**Background**

Restaurant chains are short of waiting staff, and waiters walk several kilometres a shift carrying plates. A company that leases catering equipment to these chains wants a self-driving serving robot with four levels. Staff load it, choose a table on a touchscreen, and it drives there among guests and chairs.

**Goals**

- Carry 10 kg on each of four levels, 40 kg in all. Every level takes a 280 mm plate, with 170 mm clear above the lower three.
- One level can be reset over 150 mm of height with hand tools.
- Drive at 0.8 m/s or more, fully loaded. Cross 10 mm door sills, climb short 5 degree ramps, and stand on them without power.
- Notice people and chair legs on all sides.
- Work five hours on a charge, and recharge within eight.

**Constraints**

- At most 550 mm wide, 600 long and 1,250 high; turns on the spot within a 700 mm circle; at most 75 kg.
- Empty, it stays upright under a 70 N sideways push at the top level.
- A 0.33 litre drink spilt on any level must not reach the electronics.
- A stop button must still stop the drives after any single fault in its circuit.
- Electrical system 25.6 V nominal, 400 W continuous. The existing charging dock gives 29.2 V and 5 A through two sprung pins on the robot's centre line, 80 and 105 mm above the floor.
- Indoor use, on tiles, wood and short carpet, wiped down daily.
- 1,000 robots a year, at a works cost of about EUR 4,500 each.

The maker assembles in house and has machining, welding, sheet metal and painting. Its regular suppliers offer castings, forgings, extrusions, stampings, thermoformed and moulded plastics, rubber, springs, wood and electronics.

## Design

## What the floor and the guests demand

I rate the robot at 60 kg, but its parts add up to nearer 68, so load cases use 68 kg, or 108 kg loaded.

- **Ramp:** 108 × 9.81 × sin 5° = 92 N, plus about 21 N of rolling drag at 2%.
- **Sill:** to climb 10 mm from rest, a rigidly held 75 mm castor needs a push of 0.93 times its load.
- **Push at the top:** a rigid robot on a 380 mm track would tip at 68 × 9.81 × 190 / 1,174 = 108 N. Springs lower that.

## Six wheels that share the load

| Choice | Taken | Rejected, and why |
|---|---|---|
| Drive wheels | At mid-length: the body sweeps a 600 mm circle | 172 mm behind the middle: the front corners sweep about 910 mm |
| Castors | Four, on sprung trailing links | Rigid: the front pair would need about 350 N at a sill; the drive wheels, left at 150 N each, grip with 150 N at friction 0.5 |
| Wheel guide | Vertical rods | A 100 mm arm: 12 N m of peak torque would shift the wheel load by 120 N |
| Motor | In the hub | A 120 mm gearmotor would reach into the battery's space |
| Shelf support | Two side pillars: about 17 N m from three centred loads | A rear mast: about 65 N m |

Each drive wheel has two coil springs, preloaded to about 53 N each. With 43 N of wheel and carrier weight, it presses 150 N on the floor. A 40 N/mm rubber spring touches at ride height, so payload settles partly on the drive wheels: about 215 N each when full. It leaves the wheel free to drop 12 mm into a dip.

The wheel stands 62 mm outside its two 12 mm rods. The moment is 215 × 0.062 = 13.3 N m; even if one rod carried half of it at one section, that is 6.7 N m / 170 mm³ = 39 MPa. Long ball bushes keep the carrier from jamming.

## Torque at the wheel

The 173 mm hub motors give 4.5 N m rated and 12 N m peak.

| Case | Needed per wheel | Result |
|---|---|---|
| Ramp, full | 113 N × 0.0865 m / 2 = 4.9 N m | Just over rated; short climbs only |
| Drive wheel at a sill, full | 215 N × 0.0404 m = 8.7 N m at first contact | Within peak there; halfway up, if the body does not rise, (215 + 5 × 47.6) N × 0.029 m = 13 N m exceeds it, so the approach speed has to be worked out and tested |
| Standing on the ramp | 92 N in all | Two 5 N m brakes hold 116 N |

The brakes are spring-applied, so they close when power fails.

## Shelves, pillars and the leaning neck

The pillars stand at the sides and leave the levels open at the rear. Their core is one extrusion with two T-slots, screw ports and a cable channel. The middle level's brackets clamp to the slots with four M5 screws each and slide over 150 mm.

The top deck stands on two 20 × 20 × 2 struts, which lean 12 degrees; the screen in front of them leans 20, to face a standing waiter. With 10 kg at the deck's rear edge, 98 N × 0.473 m = 46 N m; shared by two struts, this gives about 30 MPa. The screen and its computer share the neck with the struts.

## Seeing round the base

Two lidars stand in a slot between base and tub, at front and rear. The island between them has slanted corners, so each sees about 218 degrees. Posts and cables rise inside the island, where they cast no shadow. Beside the base, a blind triangle reaches about 490 mm from the centre line; the deck's lip cuts the view of the side cameras behind the smoked band at 40 degrees, so even there they see nothing below 1,109 − 270 × tan 40° = 882 mm. Each side of the base needs a short-range sensor; its field, its place by the wheel and its window in the shell have still to be worked out.

## Keeping drinks out

The lowest level covers the tub's electronics. It is dished 3 mm deep, holds about 0.4 litre and has foam round its edge. Collars round the cable ways stand 3 mm above the sills of the island's side slits, so pooled water leaves there before it reaches the ways. Water would run first down the 1 mm gaps round the island's four posts, so a flanged rubber ring plugs each of them. Rubber strips plug the tray screws' wells.

## Materials and processes at 1,000 a year

| Pieces | Material | Process | What it asks of the shape |
|---|---|---|---|
| Floor, deck and body plates | S235, 4 mm | Laser, round the floor plate's edges, tap, powder | Flat; pin seats reamed |
| Towers, castor bridges, panel, straps | S235 | Laser, bend | Open sections |
| Head frame | S235 tube and sheet | Saw, laser, weld | Straight cuts |
| Tray brackets; middle carrier | S355; 5052-H32 | Laser; brackets also bent | Slots take up pillar spacing |
| Pillar cores | 6063-T6 | Extrude, saw, drill | Constant section |
| Wheel carriers | 6061-T6 | Mill | Both bush seats bored in one set-up |
| Covers and trays | PC-ABS | Injection mould | Draft; mostly 2.5 to 3 mm walls |
| Deck band | Smoked PC | Injection mould | Slides for its windows |
| Tray strips, rubber springs, post rings | EPDM | Mould | Plug studs on the strips, necks on the rings |
| Dock contacts | Brass C260, nickelled | Laser, tap | Flat strips |

The cost aim decides the chassis: laser-cut and bent steel needs no dedicated tools, where a die casting of 456 × 520 mm would need a large die. Covers do earn moulds, because their bosses, wells and grilles come free; thermoformed skins would need them added.

## Bought parts, power and cables

Hub motors, castors, dampers, battery, servo drive, computers, lidars and cameras are bought. The battery is 25.6 V, 30 Ah: 768 Wh. Electronics take 90 W, holding the brakes open 10 W and level driving about 40 W, which gives about 5.5 hours. Charging takes 30 / 4.8 = 6.3 hours, plus a tail.

The stop button has two contacts. Each feeds its own drive relay, in series with the other, and its own stop input.

Power climbs the left pillar and data the right. Motor leads leave through the hollow axles with slack for the springs; the middle level's lead loops in the left core.

## Build from the floor up, service from the rear

1. Housings, wheel towers, battery, power board and service panel go on the floor plate while it is open.
2. The deck plate closes it; bridges slide in, and castors follow from below.
3. Skirt, front shell, cap, island and post rings go on, then the body plate, dampers, pillars, electronics, tub and lowest tray.
4. The welded head frame, head, middle level and rubber strips follow.
5. The battery is plugged in; rear shell, fuse cover and hatch close the base.

For service, two screws free the rear shell. With one battery stop removed, the pack slides out of the standing robot. Fuses lie behind the magnetic hatch and a screwed cover.

## Check against the brief

The model that follows still lacks two things called for in this text, the sensors beside the base and a way to free the brakes by hand, and both hold up its release.

| Target | Verdict |
|---|---|
| 4 × 10 kg | Rated so; load test to come |
| 280 mm plate; 170 mm clear | Plate met: narrowest flat about 320 mm. Height met only as drawn: at the ends of the middle level's travel about 246 − 75 = 171 mm is left below or above it; under the tray camera it is 197 mm. Moulding tolerances and sag under load have still to be worked out; if they take more than the spare 1 mm, the pillars must grow. The two gaps total 493 mm and need 2 × 170 + 150 = 490; pillars 65 mm shorter would give only 428, though the robot would tip about 5 N later |
| 150 mm resetting | Met: 150 mm |
| 0.8 m/s | Met by calculation on hard, level floors: 110 rpm gives 1.0 m/s, and the full robot's drag takes 21 × 0.0865 / 2 = 0.9 N m of the rated 4.5 N m |
| 10 mm sill | To be tested; it needs a run-up, for now taken as about 0.3 m/s, most of all on slippery floors |
| 5 degree ramp | Holding met by calculation; motor heating on climbs to be tested |
| Sensing all round | Missed close beside the base, where lidar and cameras are blind; the rest to be tested |
| Five hours; eight-hour charge | To be tested; estimates are about 5.5 and seven |
| Size; turning circle | Met: 480 × 545 × 1,175 mm of 550 × 600 × 1,250; 600 mm of 700 |
| 75 kg | Met on paper: 60 kg rated, 68 kg as the sum of its parts; to be weighed |
| 70 N push | To be tested; estimate 75 to 85 N |
| 0.33 litre spill | To be tested on each level, and at the rings round the posts |
| Tiles, wood, short carpet; daily wiping | Not shown: drag has to be measured on carpet, and the PC-ABS covers tried with the cleaners in use |
| Stop after one fault | To be tested; two channels provided |
| 25.6 V, 400 W | Voltage met; ratings add up to 400 W with no margin (300 W motors, 90 W system, 10 W brakes), so the draw is to be tested |
| Dock | To be tested: contacts 90 × 12 mm stand at both heights, and each lead's M4 hole is 15 mm off the centre line, as a thin pin could land in a hole there |
| EUR 4,500 | Not costed; parts, moulds and labour must be priced at 1,000 a year before release. Served by untooled steelwork and gearless motors |

Some weak spots remain. A hard stop down a ramp with only the upper levels loaded pitches the robot strongly, so ramps are mapped as slow zones. A ramp left off the map would stay dangerous, so a tilt sensor on the control board limits speed and braking on slopes; the limits need tests. With a flat battery it has to be pushed low down, against its brakes. Pushed at the top it could tip first, so the brakes need a hand release that works only while held; its way out from between carrier and wheel has still to be worked out. The floor plate's laser-cut edges lie open in the wheel wells. They could cut a hand, so they are rounded before painting.

design.py (build123d, millimetres) builds the pieces and their assembly, and ends with product, the parts list, where each made piece names the folder of its shop programs. Its other words: bodies: what moves as one, the first standing still; joins: how the copies of a body hold; joints: a tree, each at 0 in the pose drawn; holds_by: the pair that keeps a setting, or hand, or load; loose: taken away before the rest moves; stops: copies that meet at the end of a range; rolls: how it runs on the floor; springs: their two ends; cables: drawn only; order: each copy with the way it comes from, and how far; show: about six seconds of the product at work; along: threaded on before the wire is fixed; carries: the load of its use; yearly: how many are made in a year; spec: the ratings, loads, sizes and flows of such a product; drives: what moves each axis; tools: tool points with their payload. Part 1 of 5:

FILE: design.py
"""Four-level serving robot: two sprung and braked hub motors, four sprung castors, three trays between two pillars, and a deck on a leaning neck."""

import functools
import math

from build123d import *


# The front is -y and the robot's left +x. Covers, plates and frames are drawn where they stand.
X, Y, Z = Vector(1, 0, 0), Vector(0, 1, 0), Vector(0, 0, 1)
SIDES = (1, -1)
FAR = 400  # beyond every cover
CLEAR = {3: 3.4, 3.5: 4, 4: 4.5, 5: 5.5, 6: 6.6, 8: 9}  # clearance holes, by screw
PITCH = {3: 0.5, 4: 0.7, 5: 0.8, 6: 1, 8: 1.25}

# Mouldings
WALL, THIN_WALL, RIB = 3, 2.5, 1.8
DRAFT = 0.75
SHUT_OFF = 4  # the ends of a notch in a rim lean by this, so that the mould's halves can shut there
COVE_R = WALL / 2  # inside corners between walls
SHRINK_PLAY = 1.2  # round the screws of the cap, the skirt and the bottom tray, for the scatter of their shrinkage
SEAM = 0.6
EDGE_R = 6.5  # the white body's rounded edges
BOSS_D, PILOT_D, PILOT_GRIP, TAPPING_D = 7.5, 2.8, 10, 3.5  # bosses for thread-forming screws
WELL_D, WELL_WALL, WELL_FLOOR = 8.4, 1.8, 2.5  # hollow bosses that sink a screw's head
LUG_W, LUG_DRAFT = 14, 0.6
TOE_W, TOE_H, TOE_ACCESS, INSERT = 10, 11.5, 9, (5, 8)  # the front shell's toes and their M4 brass inserts
RUNNER_X, RUNNER_FRONT, RUNNER_T, RUNNER_PRONG = 211, -210, 2, 8  # along its foot and its top, each side of a base shell has a runner that forks over a pin
PIN_D, PIN_L, PIN_SEAT, PIN_PLAY, PIN_X, FLOOR_PIN_Y, DECK_PIN_Y = 5, 12, 4.98, 0.2, 221, 95, 60  # dowel pins, pressed into the floor and deck plates
LAP_L, LAP_SLOPE, LAP_PLAY, LAP_ZS = 5, 6, 0.2, (46, 80, 114, 148, 182)  # at their seam the two shells lap behind each other by turns
FLANGE_ROOM = 10  # for the head of a flanged M4 screw

# Base. A plan is a rectangle of corner centres (half width, front, rear), and a radius about them
BASE_PLAN = (86, -118, 118)
SHELL_PLAN = (BASE_PLAN[0] - 1.2, *BASE_PLAN[1:], 0.6)  # the white shells' sides open by this draft toward their seam
SKIRT_Z, SHELL_Z, CAP_Z, CAP_TOP = 29, 36, 188, 210
SHELL_FOOT_R, SHELL_TOP_R = 147.5, 150
BARREL = (156.6, 112, 500)  # where the barrel's tangents meet, and its radius: 480 x 544 overall
CAP_SHOULDER, CAP_CROWN = (148.5, 199, 8), (126, CAP_TOP, 50)
CAP_SCREWS = ((198, 72), (83, 203))
CAP_WELL_D, CAP_PILOT_D = 5.5 + SHRINK_PLAY, 14  # the wells take M3 socket heads
POD_Z, POD_TOP, POD_FRONT, POD_TILT = 180, 213, -269.5, 30  # camera pods at front and rear
POD_FOOT_W, POD_TOP_W, POD_NOTCH_W, POD_HOOD_W, POD_HOOD_Y = 104, 116, 138, 150, -228
POD_WINDOW_UP, POD_SLIT_UP, POD_SLIT, POD_SLIT_DROP = 21.5, 33.5, (102, 2.6, 0.8), 5
WINDOW_W, WINDOW_H = 78, 13  # of each depth camera
HATCH_W, HATCH_H, HATCH_Z, HATCH_R, HATCH_NICK = 130, 116, 111, 12, (10, 1.6)
MAGNET_D, MAGNET_H, MAGNET_GRID = 6, 3, (108, 84)  # about 24 N in all, and 11 N at the nick
CORE_CORNERS, CORE_R = ((185, 107), (68, 146)), 12  # the island in the lidar slot
CORE_DRAFT = 3  # the mould's halves shut on each other in its slits
CORE_SPRUE, SPRUE_POCKET_D = (0, 30), 8  # a pocket in the cap takes the mark of its sprue
GRILLE_COUNT, GRILLE_PITCH, GRILLE_W, GRILLE_Z = 16, 8.1, 3.6, 216
VENT_X, VENT_Z = (30, 38, 46, 54, 78, 86, 94, 102, 110), 222
CORE_SCREW, COLLAR_TOP = (100, 70), GRILLE_Z + 3  # collars round the ways for cables and dampers stand higher than the grilles' sills
SHELL_SCREWS, SHELL_HOLE = ((92, 248), (210, 168)), 4.8  # ISO 273 coarse
STAY_T, STAY_W, STAY_X, STAY_Y, STAY_END, STAY_TOP, STAY_SCREW, REAR_SCREW_Z = 3, 20, 89, 258, 238, 120, (5, 245), 110  # the rear shell's brackets
SKIRT_SCREWS, SKIRT_SINK, SKIRT_SINK_D, SKIRT_BOSS_D = ((30, 234), (204, 110)), 1, 9.4 + SHRINK_PLAY, 9.6  # for flanged M4 screws
SHELL_GATE, GATE_RELIEF = (8, 1.5), 0.6  # a pocket behind the skirt's edge takes the gate mark of each base shell
CONTACT_L, CONTACT_W, CONTACT_T, CONTACT_Y, CONTACT_ZS, CONTACT_HOLES = 90, 12, 6, 266.5, (80, 105), 60  # dock contacts at the rear
TERMINAL_X = 15  # the leads' holes stand aside of the dock's pins
TERMINAL, TERMINAL_BARREL, TERMINAL_WINDOW, WAVE_WASHER = (8.5, 4.3, 0.8), (4, 6, 13), (44, 9.6), (9, 4.3, 0.5)  # each lead's ring lies on the bare brass
GLOW_R, GLOW_W, GLOW_H = 142.5, 5, 3
GLOW_LEAD, GLOW_HOLE, GLOW_COLLAR, GLOW_BORE = (72, -238), 11, 9.6, 6  # the skirt's collar bushes this hole in the floor plate

# Chassis
PLATE_T, PLATE_R = 4, 142
FLOOR_Z, DECK_Z = 40, 180  # the plates' tops
UNDER_DECK = DECK_Z - PLATE_T
BODY_Z, BODY_R = 254, 139
POST_D, POST_AT, POST_THREAD = 16, (165, 85), 18
POST_RING, POST_RING_T = (15.7, 18.3, 24), 2  # bore, neck and flange of the rubber rings that plug the gaps round the posts
WAY_Y, WAY_L, WAY_W = 128, 64, 20  # two cable ways rise through the slot's island
SIDE_WAY, SIDE_WAY_L = (74, 122), 36  # two more in the deck plate lead the motors' cables past the battery
GUARD_T, GUARD_LIP = 1.2, 2.5  # rubber edging, where they pass the steel plates
CLINCH, CLINCH_SHANK = {3: (4.2, 6.3, 1.5), 6: (8.7, 11, 4)}, 0.9  # self-clinching nuts, by thread: hole, diameter, height
PANEL_T, PANEL_Y, PANEL_W, PANEL_TOP, PANEL_FLANGE, PANEL_SCREW = 3, -245, 124, 172, 14.5, (50, -254)
PANEL_THREAD, PANEL_HOLE, PANEL_RIM, PANEL_NUT, PANEL_UNIT_X, PANEL_UNIT_Z = 16, 16.2, 18, (18, 2), 30, 150  # panel units with M16 x 1 threads
FUSE_WINDOW, FUSE_COVER, FUSE_COVER_T, FUSE_COVER_Z, FUSE_SCREW_X = (72, 68), (96, 78), 2, 95, 42  # the way to the battery's plug and the blade fuses
BATTERY, BATTERY_Y, BATTERY_PLUG, BATTERY_PLAY = (150, 230, 128), 20, (40, 50), 3.5  # it slides out to the rear, under two fixed straps
STRAP_T, STRAP_W, STRAP_Y, STRAP_END, STRAP_SCREW_X = 2, 25, 70, 95, 88
LINING_T, LINING_FOOT = 5, 60  # the straps' foam is squeezed by 30%, and takes up the pack's 1 mm each way
CHOCK_W, CHOCK_H, CHOCK_FOOT, CHOCK_SCREW, CHOCK_SLOT = 60, 26, 29, (20, 19), 8.5  # the angles at the battery's ends are pushed up to it in their slots
PAD, PAD_SQUEEZE, PAD_AT = (10, 3), 0.5, (18, 15)  # their rubber pads
CHOCK_Y = BATTERY[1] / 2 + PAD[1] - PAD_SQUEEZE

# Wheels and suspension
WHEEL_D, WHEEL_W, WHEEL_X = 173, 50, 190  # 6.5 inch hub motors
AXLE_Z = WHEEL_D / 2
AXLE_D, AXLE_FLATS, AXLE_BORE = 17, 15, 8
RIM_D, AIR_GAP_D, STACK_W, STATOR_TEETH, POLES = 134, 108, 26, 27, 30
HUB_BEARING, HUB_RACE_D = (17, 35, 10), 22.8  # 6003
HUB_HALF, HUB_WALL, MAGNET_T, YOKE_D, TOOTH_W, COIL_T, ENCODER_D = 24, 3, 3, 68, 4, 1.8, 50
BRAKE_D, BRAKE_W, BRAKE_GAP, BRAKE_DISC, BRAKE_HUB = 84, 16, 1.5, (66, 2.5), 26  # the motor's spring-applied brake, between carrier and wheel
TYRE_R, TREAD = 9, (3, 2)
TRAVEL = 12  # each way
WHEEL_WELL, BRAKE_WELL, WHEEL_ARCH = (58, 166), 60, (58, 96)  # openings in floor and deck
ROD_D, ROD_X, ROD_Y, ROD_THREAD = 12, 128, 50, 14
TOWER_X, TOWER_END, TOWER_L, TOWER_SCREW_Y, TOWER_WINDOW = 96, 146, 200, 85, (44, 50)
ARM_END, ARM_W, ARM_ROOT_Z, ARM_TIP_Z, ARM_SCREW_X, ARM_SCREW_YS = 204, 34, 143, 156, 118, (150, 194)  # a tower's upper corner runs on as two arms, which rib the deck plate over the castors
ROD_FOOT, ROD_TOP = FLOOR_Z + PLATE_T, UNDER_DECK - PLATE_T
ROD_L, ROD_SEAT = UNDER_DECK - ROD_FOOT - 0.5, 12.03  # a rod drops through a reamed hole in the tower's upper flange, and floats there endwise
ROD_HEAD_HOLE, BAR_CHAMFER = 13, 0.5
DECK_WINDOW, DECK_WINDOW_Y, BODY_WINDOW, BODY_WINDOW_X, REAR_WINDOW = (160, 90), 55, (116, 56), 86, (160, 56)  # for air and leads
FLOOR_WINDOW, WEB_WINDOW, WEB_WINDOW_Y = (120, 190), (40, 80), 58  # they save weight
BUFFER_D, BUFFER_BORE, BUFFER_T = 26, 14, 4
BUSH_D, BUSH_L, BUSH_SHOULDER = 21, 57, 2  # LM12LUU
CARRIER_W, CARRIER_L, CARRIER_R, CARRIER_BORE = 36, 136, 8, 14
CARRIER_Z = ROD_FOOT + BUFFER_T + TRAVEL
CARRIER_TOP = CARRIER_Z + BUSH_SHOULDER + BUSH_L
CLAMP_L, CLAMP_W, CLAMP_T, CLAMP_HOLES, CLAMP_GAP, CLAMP_POCKET, CLAMP_ACCESS = 56, 30, 6, 30, 0.5, 60, 8  # the axle's cap
CLAMP_Z = AXLE_Z - AXLE_FLATS / 2
SLEEVE_D, SLEEVE_BORE, SEAT_D, SEAT_T = 20, 12.8, 28, 2
# Each drive wheel has two coil springs of 3.8 N/mm, which follow the floor down, and a rubber spring of 40 N/mm, which touches at ride height. The castors give 35 N/mm, so payload
# settles onto the drive wheels too: each presses 150 N empty and 215 N with full trays. A 10 mm sill is taken at 0.3 m/s, and a push from the side meets the wheels' wider track
SPRING_D, SPRING_WIRE, SPRING_COILS, SPRING_SET = 26, 2.5, 8, 14
HELPER_D, HELPER_BORE, HELPER_L = 35, 22.5, ROD_TOP - CARRIER_TOP  # the rubber spring, 60 Shore A, round the damper
SPRING_L = ROD_TOP - CARRIER_TOP - SEAT_T
DAMPER_D, DAMPER_FOOT, DAMPER_TOP, DAMPER_HOLES, DAMPER_ROD, DAMPER_THREAD = 20, 143, 204, 38, 6, 9
DAMPER_FLOAT, BALL_D, BALL_UP, BALL_NECK, CUP_D, CUP_H, CUP_AF = 2, 8, 9, 5, 11, 10.5, 13  # its ball snaps into a cup on the carrier, and its flange is tightened where it settles
DAMPER_WAY = (30, 56)  # with the bottom tray and the unit above it off, a damper lifts out through cap, slot core and body plate
CASTOR_D, CASTOR_W, CASTOR_AT, CASTOR_TRAIL = 75, 25, (130, 172), 18
CASTOR_H, CASTOR_PLATE, CASTOR_HOLES, CASTOR_SHEET, CASTOR_RACE, CASTOR_HUB, CASTOR_WELL = 140, 60, 48, 2.5, (44, 9), 27, 128  # the well leaves 8 mm round the wheel's sweep, and 2 at full stroke
LINK_L, LINK_SLOPE, LINK_SWING, LINK_PIN, LINK_STOP = 50, 40, 16, 8, (6, 14)  # the castor's trailing link lets its wheel give 12 up and 7 back; its stop pin's diameter and radius
CUSHION_D, CUSHION_Y, CUSHION_Z = 20, 23, 80.5  # its polyurethane spring, preloaded to 100 N
BRIDGE_T, BRIDGE_W, BRIDGE_SPAN, BRIDGE_L, BRIDGE_SCREWS = 3, 70, 80, 126, (110, 40)
HOUSING_BORE, HOUSING_WALL, HOUSING_DRAFT, HOUSING_TOP, HOUSING_EAR, HOUSING_SCREW = 132, 2, 1.2, CASTOR_H - 0.5, 14, (56, 52)  # the front castors' housings keep spray off the power board

# Tub, pillars and trays
BODY_PLAN, TUB_R, TRIM_R = (86, -110.5, 110.5), 143, 134  # 458 x 507; the white ends at TRIM_R
TUB_Z, TUB_TOP, CEILING, RIM_TOP, UPPER_TOP, TUB_FOOT_R = 249, 315, 834, 861, 867, 2
DISH_PLAN, DISH_R, DISH_SLOPE, DISH_FLOOR, DISH_FOOT = (66, -124, 124), 110, 14, 312, 299  # the bottom tray holds 0.4 litre
UPPER_RIM, UPPER_RIM_W = 869, 7
SEAL_GAP, SEAL_T, SEAL_H = 1.5, 2.2, 4  # foam round the bottom tray's edge
TRAY_POSTS = ((72, 218), (160, 176))  # standoffs carry the bottom tray's ends
PILLAR_FRONT, PILLAR_REAR, FLARE_R = -144, 46, 71
PILLAR_Y = (PILLAR_FRONT + PILLAR_REAR) / 2
FRONT_SEAM, REAR_SEAM = PILLAR_FRONT - FLARE_R, PILLAR_REAR + FLARE_R
LINER_X, LINER_EDGE, LINER_COVE, LINER_SLOPE, LINER_ROUND = 205, 185, 22, 12, 5
PILLAR_SCREW_U, PILLAR_SCREW_ZS = 72, (410, 740)
TUB_LUGS = ((70, 236), (150, 216))
MAST_X, MAST_T, MAST_WALL, MAST_HALF = 208, 17, 2, 37.5  # the pillars' extruded cores
WING_X, WING_T, WING_HALF = 212, 2.5, 82
PORT_U, PORT_D, PORT_BOSS, PORT_THREAD, CHANNEL_HALF = 40, 5, 45, 22, 14
SLOT_U, SLOT_OPEN, SLOT_LIP, SLOT_DEEP, SLOT_W = 22, 6.2, 3, 9.2, 11.2  # groove 6 of 30 series profiles
SLOT_NUT, SLOT_NUT_NECK, SLOT_NUT_PITCH, SLOT_NUT_BALL = (28, 10.6, 5), (5.9, 0.9), 16, 3.5
SLOT_PLUG_L, SLOT_PLUG_SQUEEZE, DUCT_WALL, DUCT_SLIT, DUCT_ZS, SILL = 14, 0.125, 1.2, 3, (430, 770), (74, 8, 0.75)  # they close the core behind the liner's window
HARNESS_U, HARNESS_Z, HARNESS_HOLE = -57, 280, 16  # the harness passes behind the front wing
FOOT_W, FOOT_END, FOOT_TOP, FOOT_SCREW_X, FOOT_SCREW_US, FOOT_NUT_Z = 100, 176, 304, 187, (-40, -14, 14, 40), 288
MIDDLE_PLAN, MIDDLE_R = (86, -136, 136), 117  # 406 x 506
MIDDLE_Z, MIDDLE_SEAM, MIDDLE_TOP, MIDDLE_RIM, MIDDLE_EDGE_R, MIDDLE_RIM_W = 560, 583, 587, 590.5, 13, 8
SHEET_T = 2  # the head frame's carriers and neck plate
MIDDLE_CARRIER_Z, MIDDLE_CARRIER_T, MIDDLE_CARRIER_R, CARRIER_SLOT, TRAY_RANGE = 579, 3, 110, 9.6, 75
BRACKET_T, BRACKET_W, BRACKET_FOOT, BRACKET_NUT_Z = 4, 62, 525, 541
BRACKET_WING, BRACKET_END, BRACKET_NECK, BRACKET_SCREW = 160, 160, 188, (174, 66)
MIDDLE_RAIL, MIDDLE_RAIL_WALL, MIDDLE_RAIL_L = (20, 10), 1.5, 410  # a tube under each side of the carrier
LEAD_Z, LEAD_SLOT = 577.5, 6  # the tray's lead passes over the bracket
TICK, TICK_PITCH = (8, 1.2, 0.4), 25  # marks for the brackets' feet
BRACKET_TOP = MIDDLE_CARRIER_Z - MIDDLE_CARRIER_T
STRIP_L, STRIP_W, STRIP_T, STRIP_SUNK, STRIP_PITCH, DECK_STRIP_PITCH, DECK_STRIP_Y = 290, 14, 2, 0.8, 86, 81, 30
TRAY_SCREW_Y = 120  # under the strips
WELL_MOUTH, STUD_TIGHT, STUD_BORE, STUD_L = 12, 0.9, 8.6, 4.4  # each strip plugs into two screws' wells, seals them, and pulls out again
HANGER = (65, 108)  # two screws hang each under-shell from its carrier
LIGHT, LIGHT_H, LIGHT_FROM, TUB_LIGHT_Z = 5, 4.8, 152, 292  # light strips round the rear corners
STOP_Z, STOP_HEAD, STOP_RISE, STOP_TRAVEL, RIM_DRAFT = 850, 24, 9, 3, 0.4
STOP_RIB_X, STOP_RIB_L = 16, 24  # two ribs take the blow on the stop button

# Neck and deck
LEAN = 12
HEAD_PLAN, HEAD_R = (92, -74, 126.5), 136  # at the lip's top
LIP_Z, LIP_TOP, LIP_SEAM = 1085, 1102, -129
NECK_HALF, NECK_DEEP, NECK_FLARE, NECK_CORNER, NECK_SQUASH, NECK_SEAM = 152.5, 52, 45, 40, 0.625, 8
NECK_Z = RIM_TOP + SEAM
SCREEN_AT, SCREEN_TILT = (0, -270, 942), 20  # the lower edge of the screen's pod
SCREEN_POD, SCREEN_POD_R, SCREEN_BLEND, CHIN_TILT, CHIN_WINDOW = (248, 160), 7, 6, 48, 16
CHIN_SURROUND, CHIN_SCOOP, CHIN_SCOOP_Z, CHIN_DEEP, CHIN_BEVEL = (92, 22), (80, 15), 917, 1.4, 4  # the camera's bevelled surround, and the scoop under it
BEZEL, BEZEL_T, BEZEL_R, GLASS, GLASS_UP = (241, 157), 2, 4, (221, 138), 81.5  # 10.1 inch, 16:10
LCD, LCD_HOLES, LCD_THREAD = (228, 146, 6), (212, 90), 5
LEDGE_W, LEDGE_L, LEDGE_HOLE = 19, 116, 3.9  # the screen is screwed to two ledges of the neck
NECK_SCREW_X, NECK_SCREW_ZS = 133, (895, 1050)
CROWN_PLAN, CROWN_R, CROWN_Z, CROWN_TOP = (92, -66.5, 126), 133, 1161, 1167
PLATFORM_R, TOP = 115, 1173
BAND_GAP, BAND_SEAL_T = 1.4, 2  # foam, squeezed by 30%, fills the gap between the band's foot and the lip
BAND_PLAN, BAND_R = (HEAD_PLAN[0], HEAD_PLAN[1] - 0.5, HEAD_PLAN[2]), HEAD_R - WALL - BAND_GAP
BAND_TOP, BAND_TOP_R = CROWN_TOP - WALL - SEAM, CROWN_R - WALL - 0.9  # its upper rim stands clear of the deck's top by the height of the gates' marks
EYE_Z, EYE_D, BEAM_X = 1109, 12, 37  # the camera's and the projector's windows in the band
PANE_T, PANE_LAP, PANE_PLAY = 1, 1.5, 0.25  # a glass is bonded flush into each window
HOOD, HOOD_L, HOOD_GAP = 19, 5, 3.7  # foam hoods, squeezed by a quarter, seal the side cameras to the smoked band and the tray camera to its hole
BUMP_Y, BUMP_Z, BUMP_W, BUMP_SLOPE, BUMP_HOLE, TRAY_EYE_Y = 232, 1065, 44, 45, 12, 222

# Welded head frame
TUBE, TUBE_WALL, TUBE_R, BEAM_W, RAIL_X, RAIL_FRONT, RAIL_END = 20, 2, 3, 100, 100, -244, 200
BEAM_Z = CEILING + WALL + 0.5
BEAM_TOP, BEAM_HALF = BEAM_Z + TUBE, MAST_X + MAST_T
STRUT_DEEP = 18  # behind the neck's front
NECK_PLATE_HALF, NECK_PLATE_ZS = 140, (880, 1080)
UPPER_CARRIER_HALF, UPPER_CARRIER_FRONT = 200, -200
UPPER_CARRIER_R, STOP_NOTCH = 136, (40, 76)
DECK_CARRIER_Z, DECK_CARRIER_R, STRUT_WINDOW, NECK_WAY, NECK_WAY_SIZE = 1099, 132, (40, 50), (-38, -177), (50, 16)
BEAM_ACCESS = 11
CARRIER_WINDOW, CARRIER_WINDOW_XS, DECK_WINDOW_XS = (56, 190), (-86, 0, 86), (-160, -40, 40, 160)  # windows that save weight
END_WINDOW, END_WINDOW_Y, UPPER_WINDOW, UPPER_WINDOWS = (200, 60), 185, (140, 80), ((0, 55), (0, 165), (0, -155))
SIDE_WINDOW, SIDE_WINDOW_AT = (50, 90), (160, 60)
NECK_WINDOW, NECK_WINDOW_UP = (140, 70), 50

# Electronics
CAMERA = (84, 18, 16)  # depth camera: wide, high, deep
CAMERA_HOLES, CAMERA_THREAD, CAMERA_GAP = 45, 5, 0.4
LENSES = ((-25, 11), (-11, 7), (0, 6), (8, 3.5), (25, 11))  # place and diameter
HOLDER_T, HOLDER_W, HOLDER_FOOT, HOLDER_HOLES = 2, 64, 24, (48, 16)
POD_WAY_W, POD_WAY_Y = 88, 234  # a pod's camera is screwed on from below, and drops out through this notch in the deck plate with the cap in place
LIDAR_Y, LIDAR_D, LIDAR_NECK, LIDAR_STEP, LIDAR_TOP = 172, 48, 44, 226, 246
LIDAR_BOX, LIDAR_HOLES, LIDAR_Z = (60, 52, 31), 76, UNDER_DECK - 2  # it comes through the deck plate from below
LIDAR_SEAL = 2.5  # an O-ring on its case, which the cap squeezes by a fifth
DRIVE, DRIVE_Y, DRIVE_HOLES = (104, 84, 32), 188, (116, 60)
COMPUTER, COMPUTER_AT, COMPUTER_HOLES = (110, 110, 38), (-85, 0), (122, 80)
TABLET, TABLET_Z, TABLET_HOLES = (120, 56, 16), 1045, (132, 36)
SPEAKER, SPEAKER_X, SPEAKER_HOLES, SPEAKER_BOSS = (20, 70, 28), 168, 82, 9
FAN, FAN_T, FAN_HOLES, FAN_BORE, FAN_AT = 40, 10, 32, 37, (0, -88)
EYE, EYE_LENS, EYE_FOOT = (18, 19, 18), (10, 3), (5, 14)  # camera modules and the projector
MATRIX, MATRIX_Y, MATRIX_Z, MATRIX_HOLES = (176, 7, 40), -187, 1120, 144  # 7.2 inch
EAR_T = 2  # mounting ears of the bought units
FRONT_EYE_Y, SIDE_EYE, REAR_EYE, REAR_CAMERA_AT = -188, (207, 30), (50, 241.5), (-50, 253.5)
TRAY_EYE, TRAY_EYE_HOLES, TRAY_EYE_LENS, TRAY_EYE_WAY = (34, 16, 8), 28, 5.5, (40, 35)  # it looks square out of the bump's front face, at the middle of the upper tray
BOARD_T, BOARD_LIFT, BOARD_INSET, BOARD_HOLE, BOARD_R, STANDOFF_AF, STANDOFF_THREAD = 1.6, 8, 5, 3.2, 3, 5.5, 6
POWER_BOARD, POWER_AT = (120, 134), (0, -170)  # it lies turned round, with its fuses toward the hatch
POWER_PLUGS = {"battery": (27, 47), "drive": (-51, 28), "button": (-53, 16), "stop": (-53, 6), "drive stop": (-53, -3), "socket": (53, -23), "dock": (53, -39),
               "computer": (-44, -59), "head": (-16, -59), "control": (12, -59), "signals": (33, -60)}
FUSE_AT, FUSE_PEG, FUSE_PEG_D = (14, 56), (-6.4, 1.25), 2.4  # the blade fuse's holder
CONTROL_BOARD, CONTROL_AT = (100, 80), (85, 0)
CONTROL_PLUGS = {"power": (-34, -32), "fan": (-17, -32), "underglow": (-4, -32), "middle light": (10, -32), "upper light": (26, -32), "computer": (-42, 0), "signals": (-42, -21), "battery": (-42, 12),
                 "drive": (-34, 32), "right damper": (-17, 32), "left damper": (-4, 32), "right light": (10, 32), "left light": (26, 32)}


def tan(degrees):
    return math.tan(math.radians(degrees))


def sin(degrees):
    return math.sin(math.radians(degrees))


def cos(degrees):
    return math.cos(math.radians(degrees))


def pair(x, y):
    return [(side * x, y) for side in SIDES]


def four(x, y, about=(0, 0)):
    return [(about[0] + u * x, about[1] + v * y) for u in SIDES for v in SIDES]


def grid(pitches, about=(0, 0)):
    return four(pitches[0] / 2, pitches[1] / 2, about)


def at_nut(z):
    """The heights of a double slot nut's two screws."""
    return [z + side * SLOT_NUT_PITCH / 2 for side in SIDES]


def at(points, z):
    return [Vector(x, y, z) for x, y in points]


def neck_y(z, deep=0):
    """y at height z of the leaning plane that lies so deep behind the neck's front."""
    return HEAD_PLAN[1] - HEAD_R + (z - LIP_TOP) * tan(LEAN) + deep / cos(LEAN)


def leaning(origin, tilt):
    """A plane that faces the front and leans back; its y runs uphill."""
    return Plane(origin, x_dir=X, z_dir=(0, -cos(tilt), sin(tilt)))


POD_FACE = leaning((0, POD_FRONT, POD_Z), POD_TILT)
SCREEN_FACE = leaning(SCREEN_AT, SCREEN_TILT)
CHIN_FACE = leaning(SCREEN_AT, -CHIN_TILT)
NECK_PLATE_FACE = leaning((0, neck_y(NECK_PLATE_ZS[0], STRUT_DEEP + TUBE), NECK_PLATE_ZS[0]), LEAN)


def on(plane, x, y, z=0):
    return plane.from_local_coords((x, y, z))


def moved(plane, x, y, z=0):
    return Plane(on(plane, x, y, z), x_dir=plane.x_dir, z_dir=plane.z_dir)


def uphill(z):
    """How far up the neck plate's face the height z lies."""
    return (z - NECK_PLATE_ZS[0]) / cos(LEAN)


# A depth camera's origin is the middle of its face. Its holder's foot lies on z = 0, and its ramp rises toward -y from the origin.
POD_CAMERA = moved(POD_FACE, 0, POD_WINDOW_UP, -WALL - CAMERA_GAP)
CHIN_CAMERA = moved(CHIN_FACE, 0, -CHIN_WINDOW, -WALL - CAMERA_GAP)


def holder_seat(camera, floor):
    """Where a camera's holder stands on the floor plane."""
    edge = on(camera, 0, -CAMERA[1] / 2 - HOLDER_T / 2)
    ramp = (floor.to_local_coords(edge).Z - HOLDER_T / 2) / sin(POD_TILT)
    return Plane(edge - camera.z_dir * ramp - floor.z_dir * HOLDER_T / 2, x_dir=X, z_dir=floor.z_dir), ramp


POD_HOLDER, POD_RAMP = holder_seat(POD_CAMERA, Plane.XY.offset(UNDER_DECK - HOLDER_T))
CHIN_HOLDER, CHIN_RAMP = holder_seat(CHIN_CAMERA, NECK_PLATE_FACE)
TABLET_SEAT = moved(NECK_PLATE_FACE, 0, uphill(TABLET_Z))

# The tray camera's holder hangs through the deck carrier, and lies parallel to the bump's front face
BUMP_INSIDE = leaning((0, TRAY_EYE_Y, BUMP_Z + WALL / cos(BUMP_SLOPE) + (BUMP_Y - TRAY_EYE_Y) * tan(BUMP_SLOPE)), -BUMP_SLOPE)
TRAY_HOLDER = BUMP_INSIDE.offset(-HOOD_GAP)
TRAY_CAMERA = TRAY_HOLDER.offset(-HOLDER_T)
TRAY_HOLDER_END = on(TRAY_HOLDER, 0, -TRAY_EYE[1] / 2 - 2, -HOLDER_T / 2)
TRAY_HOLDER_BEND = TRAY_HOLDER_END.Y - (DECK_CARRIER_Z + HOLDER_T / 2 - TRAY_HOLDER_END.Z) / tan(BUMP_SLOPE)

# Screw patterns
STRIP_XS = [(k - 1.5) * STRIP_PITCH for k in range(4)]
DECK_STRIP_XS = [(k - 1.5) * DECK_STRIP_PITCH for k in range(4)]
TRAY_SCREWS = [(x, side * TRAY_SCREW_Y) for x in STRIP_XS for side in SIDES]
DECK_SCREWS = [(x, DECK_STRIP_Y + side * TRAY_SCREW_Y) for x in DECK_STRIP_XS for side in SIDES]
CASTORS = four(*CASTOR_AT)
BRIDGE_HOLES = [p for c in CASTORS for p in grid(BRIDGE_SCREWS, c)]
TOWER_HOLES = four(ROD_X, TOWER_SCREW_Y)
ARM_HOLES = [(x, side * y) for x, _ in pair(ARM_SCREW_X, 0) for y in ARM_SCREW_YS for side in SIDES]
HOUSINGS = [(x, y) for x, y in CASTORS if y < 0]
HOUSING_HOLES = [(x + u, y + v) for x, y in HOUSINGS for u, v in pair(*HOUSING_SCREW)]
FLOOR_PINS, DECK_PINS = four(PIN_X, FLOOR_PIN_Y), four(PIN_X, DECK_PIN_Y)
PANEL_HOLES = pair(*PANEL_SCREW)
CAP_HOLES = [p for c in CAP_SCREWS for p in four(*c)]
SHELL_HOLES = [p for x, y in SHELL_SCREWS for p in pair(x, -y)]
STAYS = pair(STAY_X, 0)
STAY_HOLES = [(x + u, y) for x, _ in STAYS for u, y in pair(*STAY_SCREW)]
FUSE_SCREWS = [Vector(x, PANEL_Y, z) for x, z in pair(FUSE_SCREW_X, FUSE_COVER_Z)]
TRAY_POST_HOLES = [p for c in TRAY_POSTS for p in four(*c)]
HANGERS = [(side * HANGER[0], side * HANGER[1]) for side in SIDES]
DECK_HANGERS = [(x, DECK_STRIP_Y + y) for x, y in HANGERS]
SCREEN_SCREWS = grid(LCD_HOLES, (0, GLASS_UP))
SKIRT_HOLES = [p for c in SKIRT_SCREWS for p in four(*c)]
TUB_HOLES = [p for c in TUB_LUGS for p in four(*c)]
STRAP_HOLES = four(STRAP_SCREW_X, STRAP_Y, (0, BATTERY_Y))
CHOCK_HOLES = four(CHOCK_SCREW[0], CHOCK_Y + CHOCK_SCREW[1], (0, BATTERY_Y))
CLAMP_SCREWS = four(ROD_X, CLAMP_HOLES / 2)
CASTOR_SCREWS = grid((CASTOR_HOLES, CASTOR_HOLES))
DAMPER_SCREWS = four(ROD_X, DAMPER_HOLES / 2)
LIDAR_SCREWS = four(LIDAR_HOLES / 2, LIDAR_Y)
HOLDER_SCREWS = four(HOLDER_HOLES[0] / 2, POD_HOLDER.origin.Y + HOLDER_HOLES[1])
DRIVE_SCREWS = grid(DRIVE_HOLES, (0, DRIVE_Y))
COMPUTER_SCREWS = grid(COMPUTER_HOLES, COMPUTER_AT)
FAN_SCREWS = grid((FAN_HOLES, FAN_HOLES), FAN_AT)
SPEAKER_SCREWS = four(SPEAKER_X, SPEAKER_HOLES / 2)
POWER_SCREWS = grid([size - 2 * BOARD_INSET for size in POWER_BOARD], POWER_AT)
CONTROL_SCREWS = grid([size - 2 * BOARD_INSET for size in CONTROL_BOARD], CONTROL_AT)
FOOT_SCREWS = [p for u in FOOT_SCREW_US for p in pair(FOOT_SCREW_X, PILLAR_Y + u)]
BEAM_SCREWS = four(MAST_X + MAST_T / 2, PORT_U, (0, PILLAR_Y))
BRACKET_SCREWS = four(*BRACKET_SCREW, (0, PILLAR_Y))
PILLAR_SCREWS = [(PILLAR_Y + side * PILLAR_SCREW_U, z) for side in SIDES for z in PILLAR_SCREW_ZS]
NECK_SCREWS = [(side * NECK_SCREW_X, z) for side in SIDES for z in NECK_SCREW_ZS]
NECK_PLATE_SCREWS = [on(CHIN_HOLDER, x, y) for x, y in pair(HOLDER_HOLES[0] / 2, HOLDER_HOLES[1])] + [on(TABLET_SEAT, x, y) for x, y in grid(TABLET_HOLES)]
EYES = [Location((*place, DECK_CARRIER_Z), (0, 0, heading)) for place, heading in (((0, FRONT_EYE_Y), 0), ((BEAM_X, FRONT_EYE_Y), 0), *zip(pair(*SIDE_EYE), (90, -90)), (REAR_EYE, 180))]
EYE_SCREWS = [tuple(on(Plane(eye), x, y))[:2] for eye in EYES for x, y in pair(*EYE_FOOT)]
MATRIX_SCREWS = pair(MATRIX_HOLES / 2, MATRIX_Y + MATRIX[1] + 6)
TRAY_EYE_SCREWS = pair(TRAY_EYE_HOLES / 2, TRAY_HOLDER_BEND - HOLDER_HOLES[1])
MODULE_SCREWS = EYE_SCREWS + MATRIX_SCREWS + TRAY_EYE_SCREWS
REAR_CAMERA = Plane((*REAR_CAMERA_AT, DECK_CARRIER_Z + CAMERA[1] / 2), x_dir=-X, z_dir=Y)
CAMERA_MOUTHS = [(x, -CAMERA[1] / 2, -CAMERA[2] / 2) for x, _ in pair(CAMERA_HOLES / 2, 0)]
RODS = four(ROD_X, ROD_Y)


def tapped(d, points, way, depth):
    return [(d, Vector(p), way, depth) for p in points]


# Tapped holes of the made pieces: thread, mouth, direction, length
TAPS = {
    "Floor plate": tapped(4, at(STRAP_HOLES + CHOCK_HOLES + PANEL_HOLES + SKIRT_HOLES + HOUSING_HOLES + STAY_HOLES, FLOOR_Z), -Z, PLATE_T) + tapped(3, at(POWER_SCREWS, FLOOR_Z), -Z, PLATE_T),
    "Deck plate": tapped(4, at(DAMPER_SCREWS + LIDAR_SCREWS, DECK_Z), -Z, PLATE_T) + tapped(3, at(CAP_HOLES + HOLDER_SCREWS, DECK_Z), -Z, PLATE_T),
    "Body plate": tapped(4, at(FOOT_SCREWS + TRAY_SCREWS + TUB_HOLES + COMPUTER_SCREWS + DRIVE_SCREWS + TRAY_POST_HOLES, BODY_Z), -Z, PLATE_T) + tapped(3, at(CONTROL_SCREWS + FAN_SCREWS, BODY_Z), -Z, PLATE_T),
    "Castor bridge": tapped(4, at(grid(BRIDGE_SCREWS), UNDER_DECK), -Z, BRIDGE_T),
    "Wheel carrier": tapped(6, [(0, side * CLAMP_HOLES / 2, CLAMP_Z + CLAMP_GAP) for side in SIDES], Z, 16) + tapped(6, [(0, 0, CARRIER_TOP)], -Z, DAMPER_THREAD + 3),
    "Guide rod": tapped(6, [(0, 0, 0)], Z, ROD_THREAD) + tapped(6, [(0, 0, ROD_L)], -Z, ROD_THREAD),
    "Slot post": tapped(8, [(0, 0, 0)], Z, POST_THREAD) + tapped(8, [(0, 0, BODY_Z - PLATE_T - DECK_Z)], -Z, POST_THREAD),
    "Pillar core": tapped(6, [(MAST_X + MAST_T / 2, side * PORT_U, BEAM_Z) for side in SIDES], -Z, PORT_THREAD),
    "Dock contact": tapped(4, at([*pair(CONTACT_HOLES / 2, 0), (TERMINAL_X, 0)], 0), Z, CONTACT_T),
    "Service panel": tapped(4, FUSE_SCREWS, Y, PANEL_T),
    "Shell bracket": tapped(4, [(0, STAY_Y, REAR_SCREW_Z)], -Y, STAY_T),
}


def strip_line(thickness, *points):
    """A bent strip: thickness and inside radius, and the corners of its middle line."""
    return thickness, points


def ramp_line(ramp):
    return strip_line(HOLDER_T, (HOLDER_FOOT, HOLDER_T / 2), (0, HOLDER_T / 2), (-ramp * cos(POD_TILT), HOLDER_T / 2 + ramp * sin(POD_TILT)))


def hat_line(thickness, span, length, crown, brim):
    return strip_line(thickness, (-length / 2, brim), (-span / 2, brim), (-span / 2, crown), (span / 2, crown), (span / 2, brim), (length / 2, brim))


def angle_line(thickness, floor, end, upright, top):
    return strip_line(thickness, (end, floor + thickness / 2), (upright, floor + thickness / 2), (upright, top))


def channel_line(thickness, web, end):
    low, high = FLOOR_Z + thickness / 2, UNDER_DECK - thickness / 2
    return strip_line(thickness, (end, low), (web + thickness / 2, low), (web + thickness / 2, high), (end, high))


# Bent pieces: the plane of the section, the width across it, and the section
BENT = {
    "Wheel tower": (Plane.XZ, 2 * ARM_END, channel_line(PLATE_T, TOWER_X, TOWER_END)),
    "Service panel": (Plane.YZ, PANEL_W, angle_line(PANEL_T, FLOOR_Z, PANEL_Y - PANEL_FLANGE, PANEL_Y + PANEL_T / 2, PANEL_TOP)),
    "Battery stop": (Plane.YZ, CHOCK_W, angle_line(STRAP_T, 0, CHOCK_FOOT, STRAP_T / 2, CHOCK_H)),
    "Shell bracket": (Plane.YZ, STAY_W, angle_line(STAY_T, FLOOR_Z, STAY_END, STAY_Y - STAY_T / 2, STAY_TOP)),
    "Castor bridge": (Plane.XZ, BRIDGE_W, hat_line(BRIDGE_T, BRIDGE_SPAN - BRIDGE_T, BRIDGE_L, CASTOR_H + BRIDGE_T / 2, UNDER_DECK - BRIDGE_T / 2)),
    "Battery strap": (Plane.XZ, STRAP_W, hat_line(STRAP_T, BATTERY[0] + 2 * BATTERY_PLAY + STRAP_T, 2 * STRAP_END, FLOOR_Z + BATTERY[2] + BATTERY_PLAY + STRAP_T / 2, FLOOR_Z + STRAP_T / 2)),
    "Pillar foot": (Plane.XZ, FOOT_W, angle_line(PLATE_T, BODY_Z, FOOT_END, MAST_X - PLATE_T / 2, FOOT_TOP)),
    "Tray bracket": (Plane.XZ, BRACKET_WING, strip_line(BRACKET_T, (BRACKET_END, BRACKET_TOP - BRACKET_T / 2), (MAST_X - BRACKET_T / 2, BRACKET_TOP - BRACKET_T / 2), (MAST_X - BRACKET_T / 2, BRACKET_FOOT))),
    "Pod camera holder": (Plane.YZ, HOLDER_W, ramp_line(POD_RAMP)),
    "Chin camera holder": (Plane.YZ, HOLDER_W, ramp_line(CHIN_RAMP)),
    "Tray camera holder": (Plane.YZ, TRAY_EYE[0] + 2, strip_line(HOLDER_T, *[(y, DECK_CARRIER_Z + HOLDER_T / 2) for y in (TRAY_HOLDER_BEND - HOLDER_FOOT, TRAY_HOLDER_BEND)], (TRAY_HOLDER_END.Y, TRAY_HOLDER_END.Z))),
}


# ---------------------------------------------------------------- features that many pieces share


def outline(*corners):
    """A face in XY from its corners, each (x, y) or (x, y, radius)."""
    face = Face(Wire.make_polygon([c[:2] for c in corners]))
    for x, y, radius in (c for c in corners if len(c) == 3 and c[2]):
        face = face.fillet_2d(radius, [face.vertices().sort_by_distance((x, y, 0))[0]])
    return face if face.normal_at().Z > 0 else -face


def oblong(width, height, radius=0, x=0, y=0):
    return outline(*[(x + u * width / 2, y + v * height / 2, radius) for u, v in ((1, 1), (-1, 1), (-1, -1), (1, -1))])


def stadium(length, width, x=0, y=0):
    with BuildSketch() as sketch:
        with Locations((x, y)):
            SlotOverall(length, width)
    return sketch.face()


def plan_face(plan, radius):
    half, front, rear = plan
    return oblong(2 * (half + radius), rear - front + 2 * radius, radius, y=(front + rear) / 2)


def prism(face, plane, start, end):
    """The face, laid on the plane, from start to end along the plane's normal."""
    return Solid.extrude(plane.offset(start) * face, plane.z_dir * (end - start))


def blend(*faces):
    return Solid.make_loft([face.outer_wire() for face in faces], ruled=True)


def block(x0=-FAR, x1=FAR, y0=-FAR, y1=FAR, z0=-FAR, z1=TOP + FAR):
    return Solid.make_box(abs(x1 - x0), abs(y1 - y0), abs(z1 - z0), Plane((min(x0, x1), min(y0, y1), min(z0, z1))))


def peg(start, way, length, d, draft=0):
    """A round peg or hole; with draft it narrows on its way."""
    plane = Plane(start, z_dir=way)
    return Solid.make_cone(d / 2, d / 2 - length * tan(draft), length, plane) if draft else Solid.make_cylinder(d / 2, length, plane)


def through(points, d, z0, z1):
    return [peg((x, y, z0), Z, z1 - z0, d) for x, y in points]


def threads(piece):
    return [peg(mouth, way, depth, d) for d, mouth, way, depth in TAPS[piece]]


def turned(*corners):
    """A body of revolution about z from the corners (r, z) of its section."""
    return Solid.revolve(Plane.XZ * outline(*corners), 360, Axis.Z)


@functools.cache
def rounded_body(plan, *corners):
    """The side profile (radius, z), from the bottom up, led round a plan; a fourth number in the plan is its sides' draft."""
    half, front, rear, draft = (*plan, 0)[:4]
    wide = half + (rear - front) * tan(draft)
    low, high = corners[0][1], corners[-1][1]
    section = Plane.XZ * outline((0, low), *corners, (0, high))
    centres, headings = [(wide, rear), (-wide, rear), (-half, front), (half, front)], (-draft, 90, 180 + draft, 270, 360 - draft)
    with BuildPart() as body:
        add(prism(outline(*centres), Plane.XY, low, high))
        for k, centre in enumerate(map(Vector, centres)):
            face = Location(centre, (0, 0, headings[k])) * section
            add([Solid.revolve(face, headings[k + 1] - headings[k], Axis(centre, Z)), Solid.extrude(face, Vector(centres[k - 1]) - centre)])
    return body.solid()


def rib(start, end, root, tip):
    """A drafted rib between two points of the plan, from height root to tip."""
    run = Vector(end) - Vector(start)
    lean = abs(tip - root) * tan(DRAFT)
    side = Plane((*start, 0), x_dir=Z.cross(run), z_dir=run)
    return prism(outline((-RIB / 2, root), (RIB / 2, root), (RIB / 2 - lean, tip), (lean - RIB / 2, tip)), side, 0, run.length)


def well(seat, way, height, d=WELL_D):
    """A hollow boss whose foot stands on seat and which rises along way: its outside, and the room for the screw's head."""
    return peg(seat, way, height, d + 2 * WELL_WALL, -DRAFT), peg(Vector(seat) + way * WELL_FLOOR, way, height + WALL, d, -DRAFT)


def pilot_hole(top, way, depth):
    """Straight where the screw grips, and drafted beyond."""
    grip = peg(top, way, min(depth, PILOT_GRIP), PILOT_D)
    return grip + peg(Vector(top) + way * PILOT_GRIP, way, depth - PILOT_GRIP, PILOT_D, DRAFT) if depth > PILOT_GRIP + 1 else grip


def boss(top, way, height):
    """A boss for a thread-forming screw that enters at top along way: its outside, and its pilot hole."""
    return peg(top, way, height + 1, BOSS_D, -DRAFT), pilot_hole(top, way, height + 0.5)

def lug(x, y):
    """A drafted fork on the inside of the tub's wall, which slides onto the body plate and under an M4 screw's head."""
    z, edge, slope = BODY_Z, (plan_face(BODY_PLAN, BODY_R) & oblong(LUG_W, 2 * FAR, x=x)).bounding_box().min.Y, tan(LUG_DRAFT)

    def section(v):
        half, low, high = LUG_W / 2 - (v - y) * slope, z + (v - edge) * slope, z + WALL - (v - y + 4) * slope
        return Plane.XZ.offset(-v) * oblong(2 * half, high - low, x=x, y=(low + high) / 2)

    with BuildPart() as foot:
        add(blend(section(y - 40), section(y + LUG_W / 2)))
        add(prism(stadium(2 * LUG_W, CLEAR[4]), Plane((x, y + LUG_W - CLEAR[4] / 2, z), x_dir=Y, z_dir=Z), 0, WALL + 1), mode=Mode.SUBTRACT)
    return foot.part


def bent(piece):
    plane, width, (thickness, points) = BENT[piece]
    points = [Vector(p) for p in points]
    runs = [(b - a).normalized() for a, b in zip(points, points[1:])]
    sides = []
    for side in SIDES:
        corners = []
        for point, before, after in zip(points, [runs[0], *runs], [*runs, runs[-1]]):
            corner = point + Z.cross(before + after) * (side * thickness / 2 / (1 + before.dot(after)))
            turn = side * before.cross(after).Z
            corners.append((corner.X, corner.Y, 0 if abs(turn) < 1e-6 else thickness if turn > 0 else 2 * thickness))
        sides += corners[::side]
    return prism(outline(*sides), plane, -width / 2, width / 2)


def plate(face, top, thickness):
    return prism(face, Plane.XY, top - thickness, top)


def way_face(grow=0, y=0, length=WAY_L):
    return stadium(length + 2 * grow, WAY_W + 2 * grow, y=y)


def damper_way(side, grow=0):
    return oblong(DAMPER_WAY[0] + 2 * grow, DAMPER_WAY[1] + 2 * grow, 10 + grow, side * ROD_X)


def cable_ways(z0, z1, grow=0):
    return [prism(way_face(grow, side * WAY_Y), Plane.XY, z0, z1) for side in SIDES]


def floor_openings(z0, z1, outward=0):
    wheels = [oblong(WHEEL_WELL[0] + outward, WHEEL_WELL[1], 8, x=side * (WHEEL_X + outward / 2)) for side in SIDES]
    brakes = [oblong(WHEEL_X - TOWER_END, BRAKE_WELL, 4, x=side * (WHEEL_X + TOWER_END) / 2) for side in SIDES]
    return [prism(face, Plane.XY, z0, z1) for face in wheels + brakes] + through(CASTORS, CASTOR_WELL, z0, z1)


def half_turn(shape):
    return shape.rotate(Axis.Z, 180)


# ---------------------------------------------------------------- covers of the base


def skirt_body(inset=0):
    return rounded_body(BASE_PLAN, (SHELL_FOOT_R - 1.5 - inset, SKIRT_Z + inset, 3.5 - inset), (SHELL_FOOT_R - inset, SHELL_Z))


def skirt_sinks():
    return through(SKIRT_HOLES, SKIRT_SINK_D, SKIRT_Z, SKIRT_Z + SKIRT_SINK)


def make_skirt():
    with BuildPart() as skirt:
        add(skirt_body())
        add(skirt_body(WALL), mode=Mode.SUBTRACT)
        add([peg((x, y, SHELL_Z), -Z, SHELL_Z - SKIRT_Z - 1, SKIRT_BOSS_D, -DRAFT) for x, y in SKIRT_HOLES])
        add(peg((*GLOW_LEAD, SKIRT_Z + 1), Z, FLOOR_Z - SKIRT_Z, GLOW_COLLAR, DRAFT))
        add(floor_openings(SKIRT_Z, SHELL_Z) + through(SKIRT_HOLES, 4 + SHRINK_PLAY, SKIRT_Z, SHELL_Z) + through([GLOW_LEAD], GLOW_BORE, SKIRT_Z, FLOOR_Z + 1), mode=Mode.SUBTRACT)
        add(skirt_sinks(), mode=Mode.SUBTRACT)
        pocket = [size + 2 * GATE_RELIEF for size in SHELL_GATE]
        add([plate(oblong(*pocket, y=end * (BASE_PLAN[2] + SHELL_FOOT_R - WALL + SHELL_GATE[1] / 2)), SHELL_Z, GATE_RELIEF) for end in SIDES], mode=Mode.SUBTRACT)
        add(through(SHELL_HOLES, TOE_ACCESS, SKIRT_Z, SHELL_Z), mode=Mode.SUBTRACT)  # a key reaches the front shell's screws from below
    return skirt.part


def barrel(inset=0):
    reach, z, radius = BARREL
    return rounded_body(SHELL_PLAN, (SHELL_FOOT_R - inset, SHELL_Z + SEAM / 2), (reach - inset, z, radius - inset), (SHELL_TOP_R - inset, CAP_Z - SEAM))


def pod_notch(play=0):
    """The dip in the white shell that the front pod fills."""
    top, foot, low = POD_NOTCH_W / 2 + play, POD_FOOT_W / 2 + 4 + play, POD_Z - play
    return prism(outline((-foot, low, 10), (foot, low, 10), (top + 4, CAP_Z + 2), (-top - 4, CAP_Z + 2)), Plane.XZ, -POD_HOOD_Y, FAR)


def toe(x, y):
    """A drafted block on the inside of the front shell's wall, which slides onto the floor plate."""
    def section(v):
        grow = (y - v) * tan(LUG_DRAFT)
        return Plane.XZ.offset(-v) * oblong(TOE_W + 2 * grow, 2 * (TOE_H + grow), 2, x, FLOOR_Z)

    return blend(section(y - 40), section(y + TOE_W / 2)) & barrel(WALL / 2)


def within_foot():
    reach, lean = SHELL_FOOT_R - WALL - 0.2, tan(LUG_DRAFT)
    return rounded_body(SHELL_PLAN, (reach + (SHELL_Z - SKIRT_Z) * lean, SKIRT_Z), (reach - (PLATE_T + TOE_H) * lean, FLOOR_Z + TOE_H))


def runner_cores():
    """Room for the floor plate under the lower runners."""
    return [block(side * (RUNNER_X - 2 * TOE_W), side * FAR, RUNNER_FRONT, TOE_W, SKIRT_Z, FLOOR_Z) & within_foot() for side in SIDES]


def toe_cores():
    """What is taken from each toe from below: room for the floor plate, a pocket, and the insert's hole."""
    top, cores = FLOOR_Z + TOE_H - 2, []
    for x, y in SHELL_HOLES:
        pocket = blend(*[Plane.XY.offset(z) * oblong(width, 40, 1, x, y - TOE_W / 2 - 20) for z, width in ((FLOOR_Z, TOE_W - 4), (top, TOE_W - 4.4))])
        cores += [block(x - TOE_W, x + TOE_W, y - 40, y + TOE_W, SKIRT_Z, FLOOR_Z) & within_foot(), pocket & within_foot(), peg((x, y, FLOOR_Z), Z, top - FLOOR_Z, INSERT[0])]
    return cores


def runner(side, pin_y, flat, face, way):
    """A ledge along the wall from the corner to the seam, between the height flat and a drafted face that lies along way from it. Its edge leads the pin into a fork."""
    lean, half, end = tan(LUG_DRAFT), PIN_D / 2 + PIN_PLAY, -SEAM / 2
    tip, root = RUNNER_PRONG - pin_y, -pin_y - PIN_D

    def flank(y, hand):
        return PIN_X + hand * (half + (y + pin_y) * lean), y

    plan = [(RUNNER_X + (RUNNER_FRONT - tip) * lean, RUNNER_FRONT), (RUNNER_X, tip), (PIN_X - half - 1.5, tip), flank(tip - 4, -1), (*flank(root, -1), 1.5), (*flank(root, 1), 1.5),
            flank(end - 8, 1), (PIN_X + half + 3, end), (FAR, end), (FAR, RUNNER_FRONT)]
    thickness = outline((RUNNER_FRONT, flat), (end, flat), (end, face), (RUNNER_FRONT, face - way * RUNNER_FRONT * lean))
    return prism(outline(*[(side * c[0], *c[1:]) for c in plan]), Plane.XY, 0, CAP_TOP) & prism(thickness, Plane.YZ, -FAR, FAR) & barrel(WALL / 2)


def lap(side, band, way):
    """The wall's inner half over one band of the seam, scarfed. Way 1 is a tongue that runs on past the seam, and -1 the rebate that takes the other shell's."""
    reach, z, radius = BARREL
    centre, inset = SHELL_PLAN[0] - SHELL_PLAN[1] * tan(SHELL_PLAN[3]), (WALL + way * LAP_PLAY) / 2
    profile = [(SHELL_FOOT_R - 20, SHELL_Z + SEAM / 2), (SHELL_FOOT_R - inset, SHELL_Z + SEAM / 2), (reach - inset, z, radius - inset), (SHELL_TOP_R - inset, CAP_Z - SEAM), (SHELL_FOOT_R - 20, CAP_Z - SEAM)]
    run = Vector(-side * tan(LAP_SLOPE), way)
    scarf = Solid.extrude(Plane.XZ * outline(*[(side * (centre + c[0]), *c[1:]) for c in profile]), run * (LAP_L + 2)).translate(-run)
    low, high, length = LAP_ZS[band] + 1 + way * LAP_PLAY, LAP_ZS[band + 1] - 1 - way * LAP_PLAY, way * (LAP_L + SEAM * (way < 0))
    return scarf & prism(outline((-way, low), (length, low + 1), (length, high - 1), (-way, high)), Plane.YZ, -FAR, FAR)


def runner_root(edge):
    """Whether the edge is one along which a runner's drafted face meets the wall."""
    middle, along = edge.position_at(0.5), edge.tangent_at(0.5)
    rise = min(middle.Z - FLOOR_Z, CAP_Z - SEAM - middle.Z) - RUNNER_T
    return abs(rise + (middle.Y + SEAM / 2) * tan(LUG_DRAFT)) < 0.05 and abs(middle.X) > PIN_X + PIN_D and abs(along.Y) > 0.5 and edge.length > LUG_W


def base_shell(tongues, toes=(), cores=()):
    """It slides in under the cap, with its lower runners on the floor plate. tongues: the bands of the seam in which it laps behind its fellow."""
    rebates = [band for band in range(len(LAP_ZS) - 1) if band not in tongues]
    with BuildPart() as shell:
        add(barrel())
        add(block(y0=-SEAM / 2).cut(*[lap(side, band, 1) for side in SIDES for band in tongues]), mode=Mode.SUBTRACT)
        add([barrel(WALL), pod_notch(SEAM)], mode=Mode.SUBTRACT)
        add([lap(side, band, -1) for side in SIDES for band in rebates], mode=Mode.SUBTRACT)
        add([runner(side, FLOOR_PIN_Y, SKIRT_Z, FLOOR_Z + RUNNER_T, 1) for side in SIDES] + [runner(side, DECK_PIN_Y, CAP_Z, CAP_Z - SEAM - RUNNER_T, -1) for side in SIDES])
        fillet(shell.edges().filter_by(runner_root), COVE_R)
        add(list(toes))
        add(runner_cores() + list(cores), mode=Mode.SUBTRACT)
    return shell.part


def hatch_outline(play=0):
    return prism(oblong(HATCH_W + 2 * play, HATCH_H + 2 * play, HATCH_R + play, y=HATCH_Z), Plane.XZ, -PANEL_Y, FAR)


def make_front_shell():
    with BuildPart() as shell:
        add(base_shell((0, 2), [toe(x, y) for x, y in SHELL_HOLES], toe_cores()))
        add(hatch_outline(SEAM), mode=Mode.SUBTRACT)
    return shell.part


def contact_pockets(grow=0):
    return [prism(stadium(CONTACT_L + SEAM + 2 * grow, CONTACT_W + SEAM + 2 * grow, y=z), Plane.XZ, CONTACT_Y - grow, FAR) for z in CONTACT_ZS]


def rear_wells():
    return [well((x, -STAY_Y, REAR_SCREW_Z), -Y, 20, FLANGE_ROOM) for x, _ in STAYS]


def make_rear_shell():
    """Drawn facing the front, like its fellow. Two level screws hold it, so it comes off the standing robot."""
    wells = rear_wells()
    with BuildPart() as shell:
        add(base_shell((1, 3)))
        add([pad & barrel(WALL / 2) for pad in contact_pockets(THIN_WALL) + [outside for outside, _ in wells]])
        add(contact_pockets() + [room for _, room in wells], mode=Mode.SUBTRACT)
        add([peg((x, -CONTACT_Y, z), Y, WALL, CLEAR[4]) for z in CONTACT_ZS for x, _ in pair(CONTACT_HOLES / 2, 0)], mode=Mode.SUBTRACT)
        add([prism(stadium(*TERMINAL_WINDOW, y=z), Plane.XZ, CONTACT_Y - WALL, CONTACT_Y) for z in CONTACT_ZS], mode=Mode.SUBTRACT)
        add([peg((x, -STAY_Y, REAR_SCREW_Z), -Y, WALL, CLEAR[5]) for x, _ in STAYS], mode=Mode.SUBTRACT)
    return shell.part


MAGNETS = grid(MAGNET_GRID, (0, HATCH_Z))


def make_hatch():
    with BuildPart() as hatch:
        add(barrel())
        add(barrel(WALL), mode=Mode.SUBTRACT)
        for x, z in MAGNETS:  # each post holds a magnet against the steel panel
            add(peg((x, PANEL_Y, z), -Y, 30, MAGNET_D + 2 * WELL_WALL, -DRAFT) & barrel(WALL / 2))
            add([peg((x, PANEL_Y, z), -Y, MAGNET_H, MAGNET_D + 0.1), peg((x, PANEL_Y, z), -Y, 30, MAGNET_D - 1.6, DRAFT) & barrel(WALL - 0.3)], mode=Mode.SUBTRACT)
        add(hatch_outline(), mode=Mode.INTERSECT)
        add(prism(oblong(HATCH_NICK[0], 2 * HATCH_NICK[1], 1, y=HATCH_Z - HATCH_H / 2), Plane.XZ, -PANEL_Y, FAR), mode=Mode.SUBTRACT)
    return hatch.part


@functools.cache
def cap_body(inset=0):
    """The cap with a hood and a sloping scoop at each end; its wall runs down to the pods' foot all round."""
    shoulder, crown = CAP_SHOULDER, CAP_CROWN
    foot, top, rise = POD_FOOT_W / 2 + inset, POD_TOP_W / 2 + inset, (POD_TOP - POD_Z) / cos(POD_TILT)
    scoop = blend(*[POD_FACE.offset(out - inset) * outline((-foot - wide, -8), (foot + wide, -8), (top + wide, rise + 8), (-top - wide, rise + 8)) for out, wide in ((0, 0), (16, 22))])
    hood = blend(*[Plane.XY.offset(z - inset) * oblong(width - 2 * inset, POD_HOOD_Y + back - front - 2 * inset, 8 - inset, y=(POD_HOOD_Y + back + front) / 2)
                   for z, width, front, back in ((shoulder[1] - 2, POD_HOOD_W + 6, -264, 22), (POD_TOP, POD_TOP_W + 16, -257, 0))])
    with BuildPart() as body:
        add(rounded_body(BASE_PLAN, (SHELL_TOP_R + 0.8 - inset, POD_Z), (shoulder[0] - inset, shoulder[1] - 0.6 * inset, shoulder[2] - inset), (crown[0] - inset / 4, crown[1] - inset, crown[2] - inset)))
        add([hood, half_turn(hood)])
        add([scoop, half_turn(scoop)], mode=Mode.SUBTRACT)
    return body.part
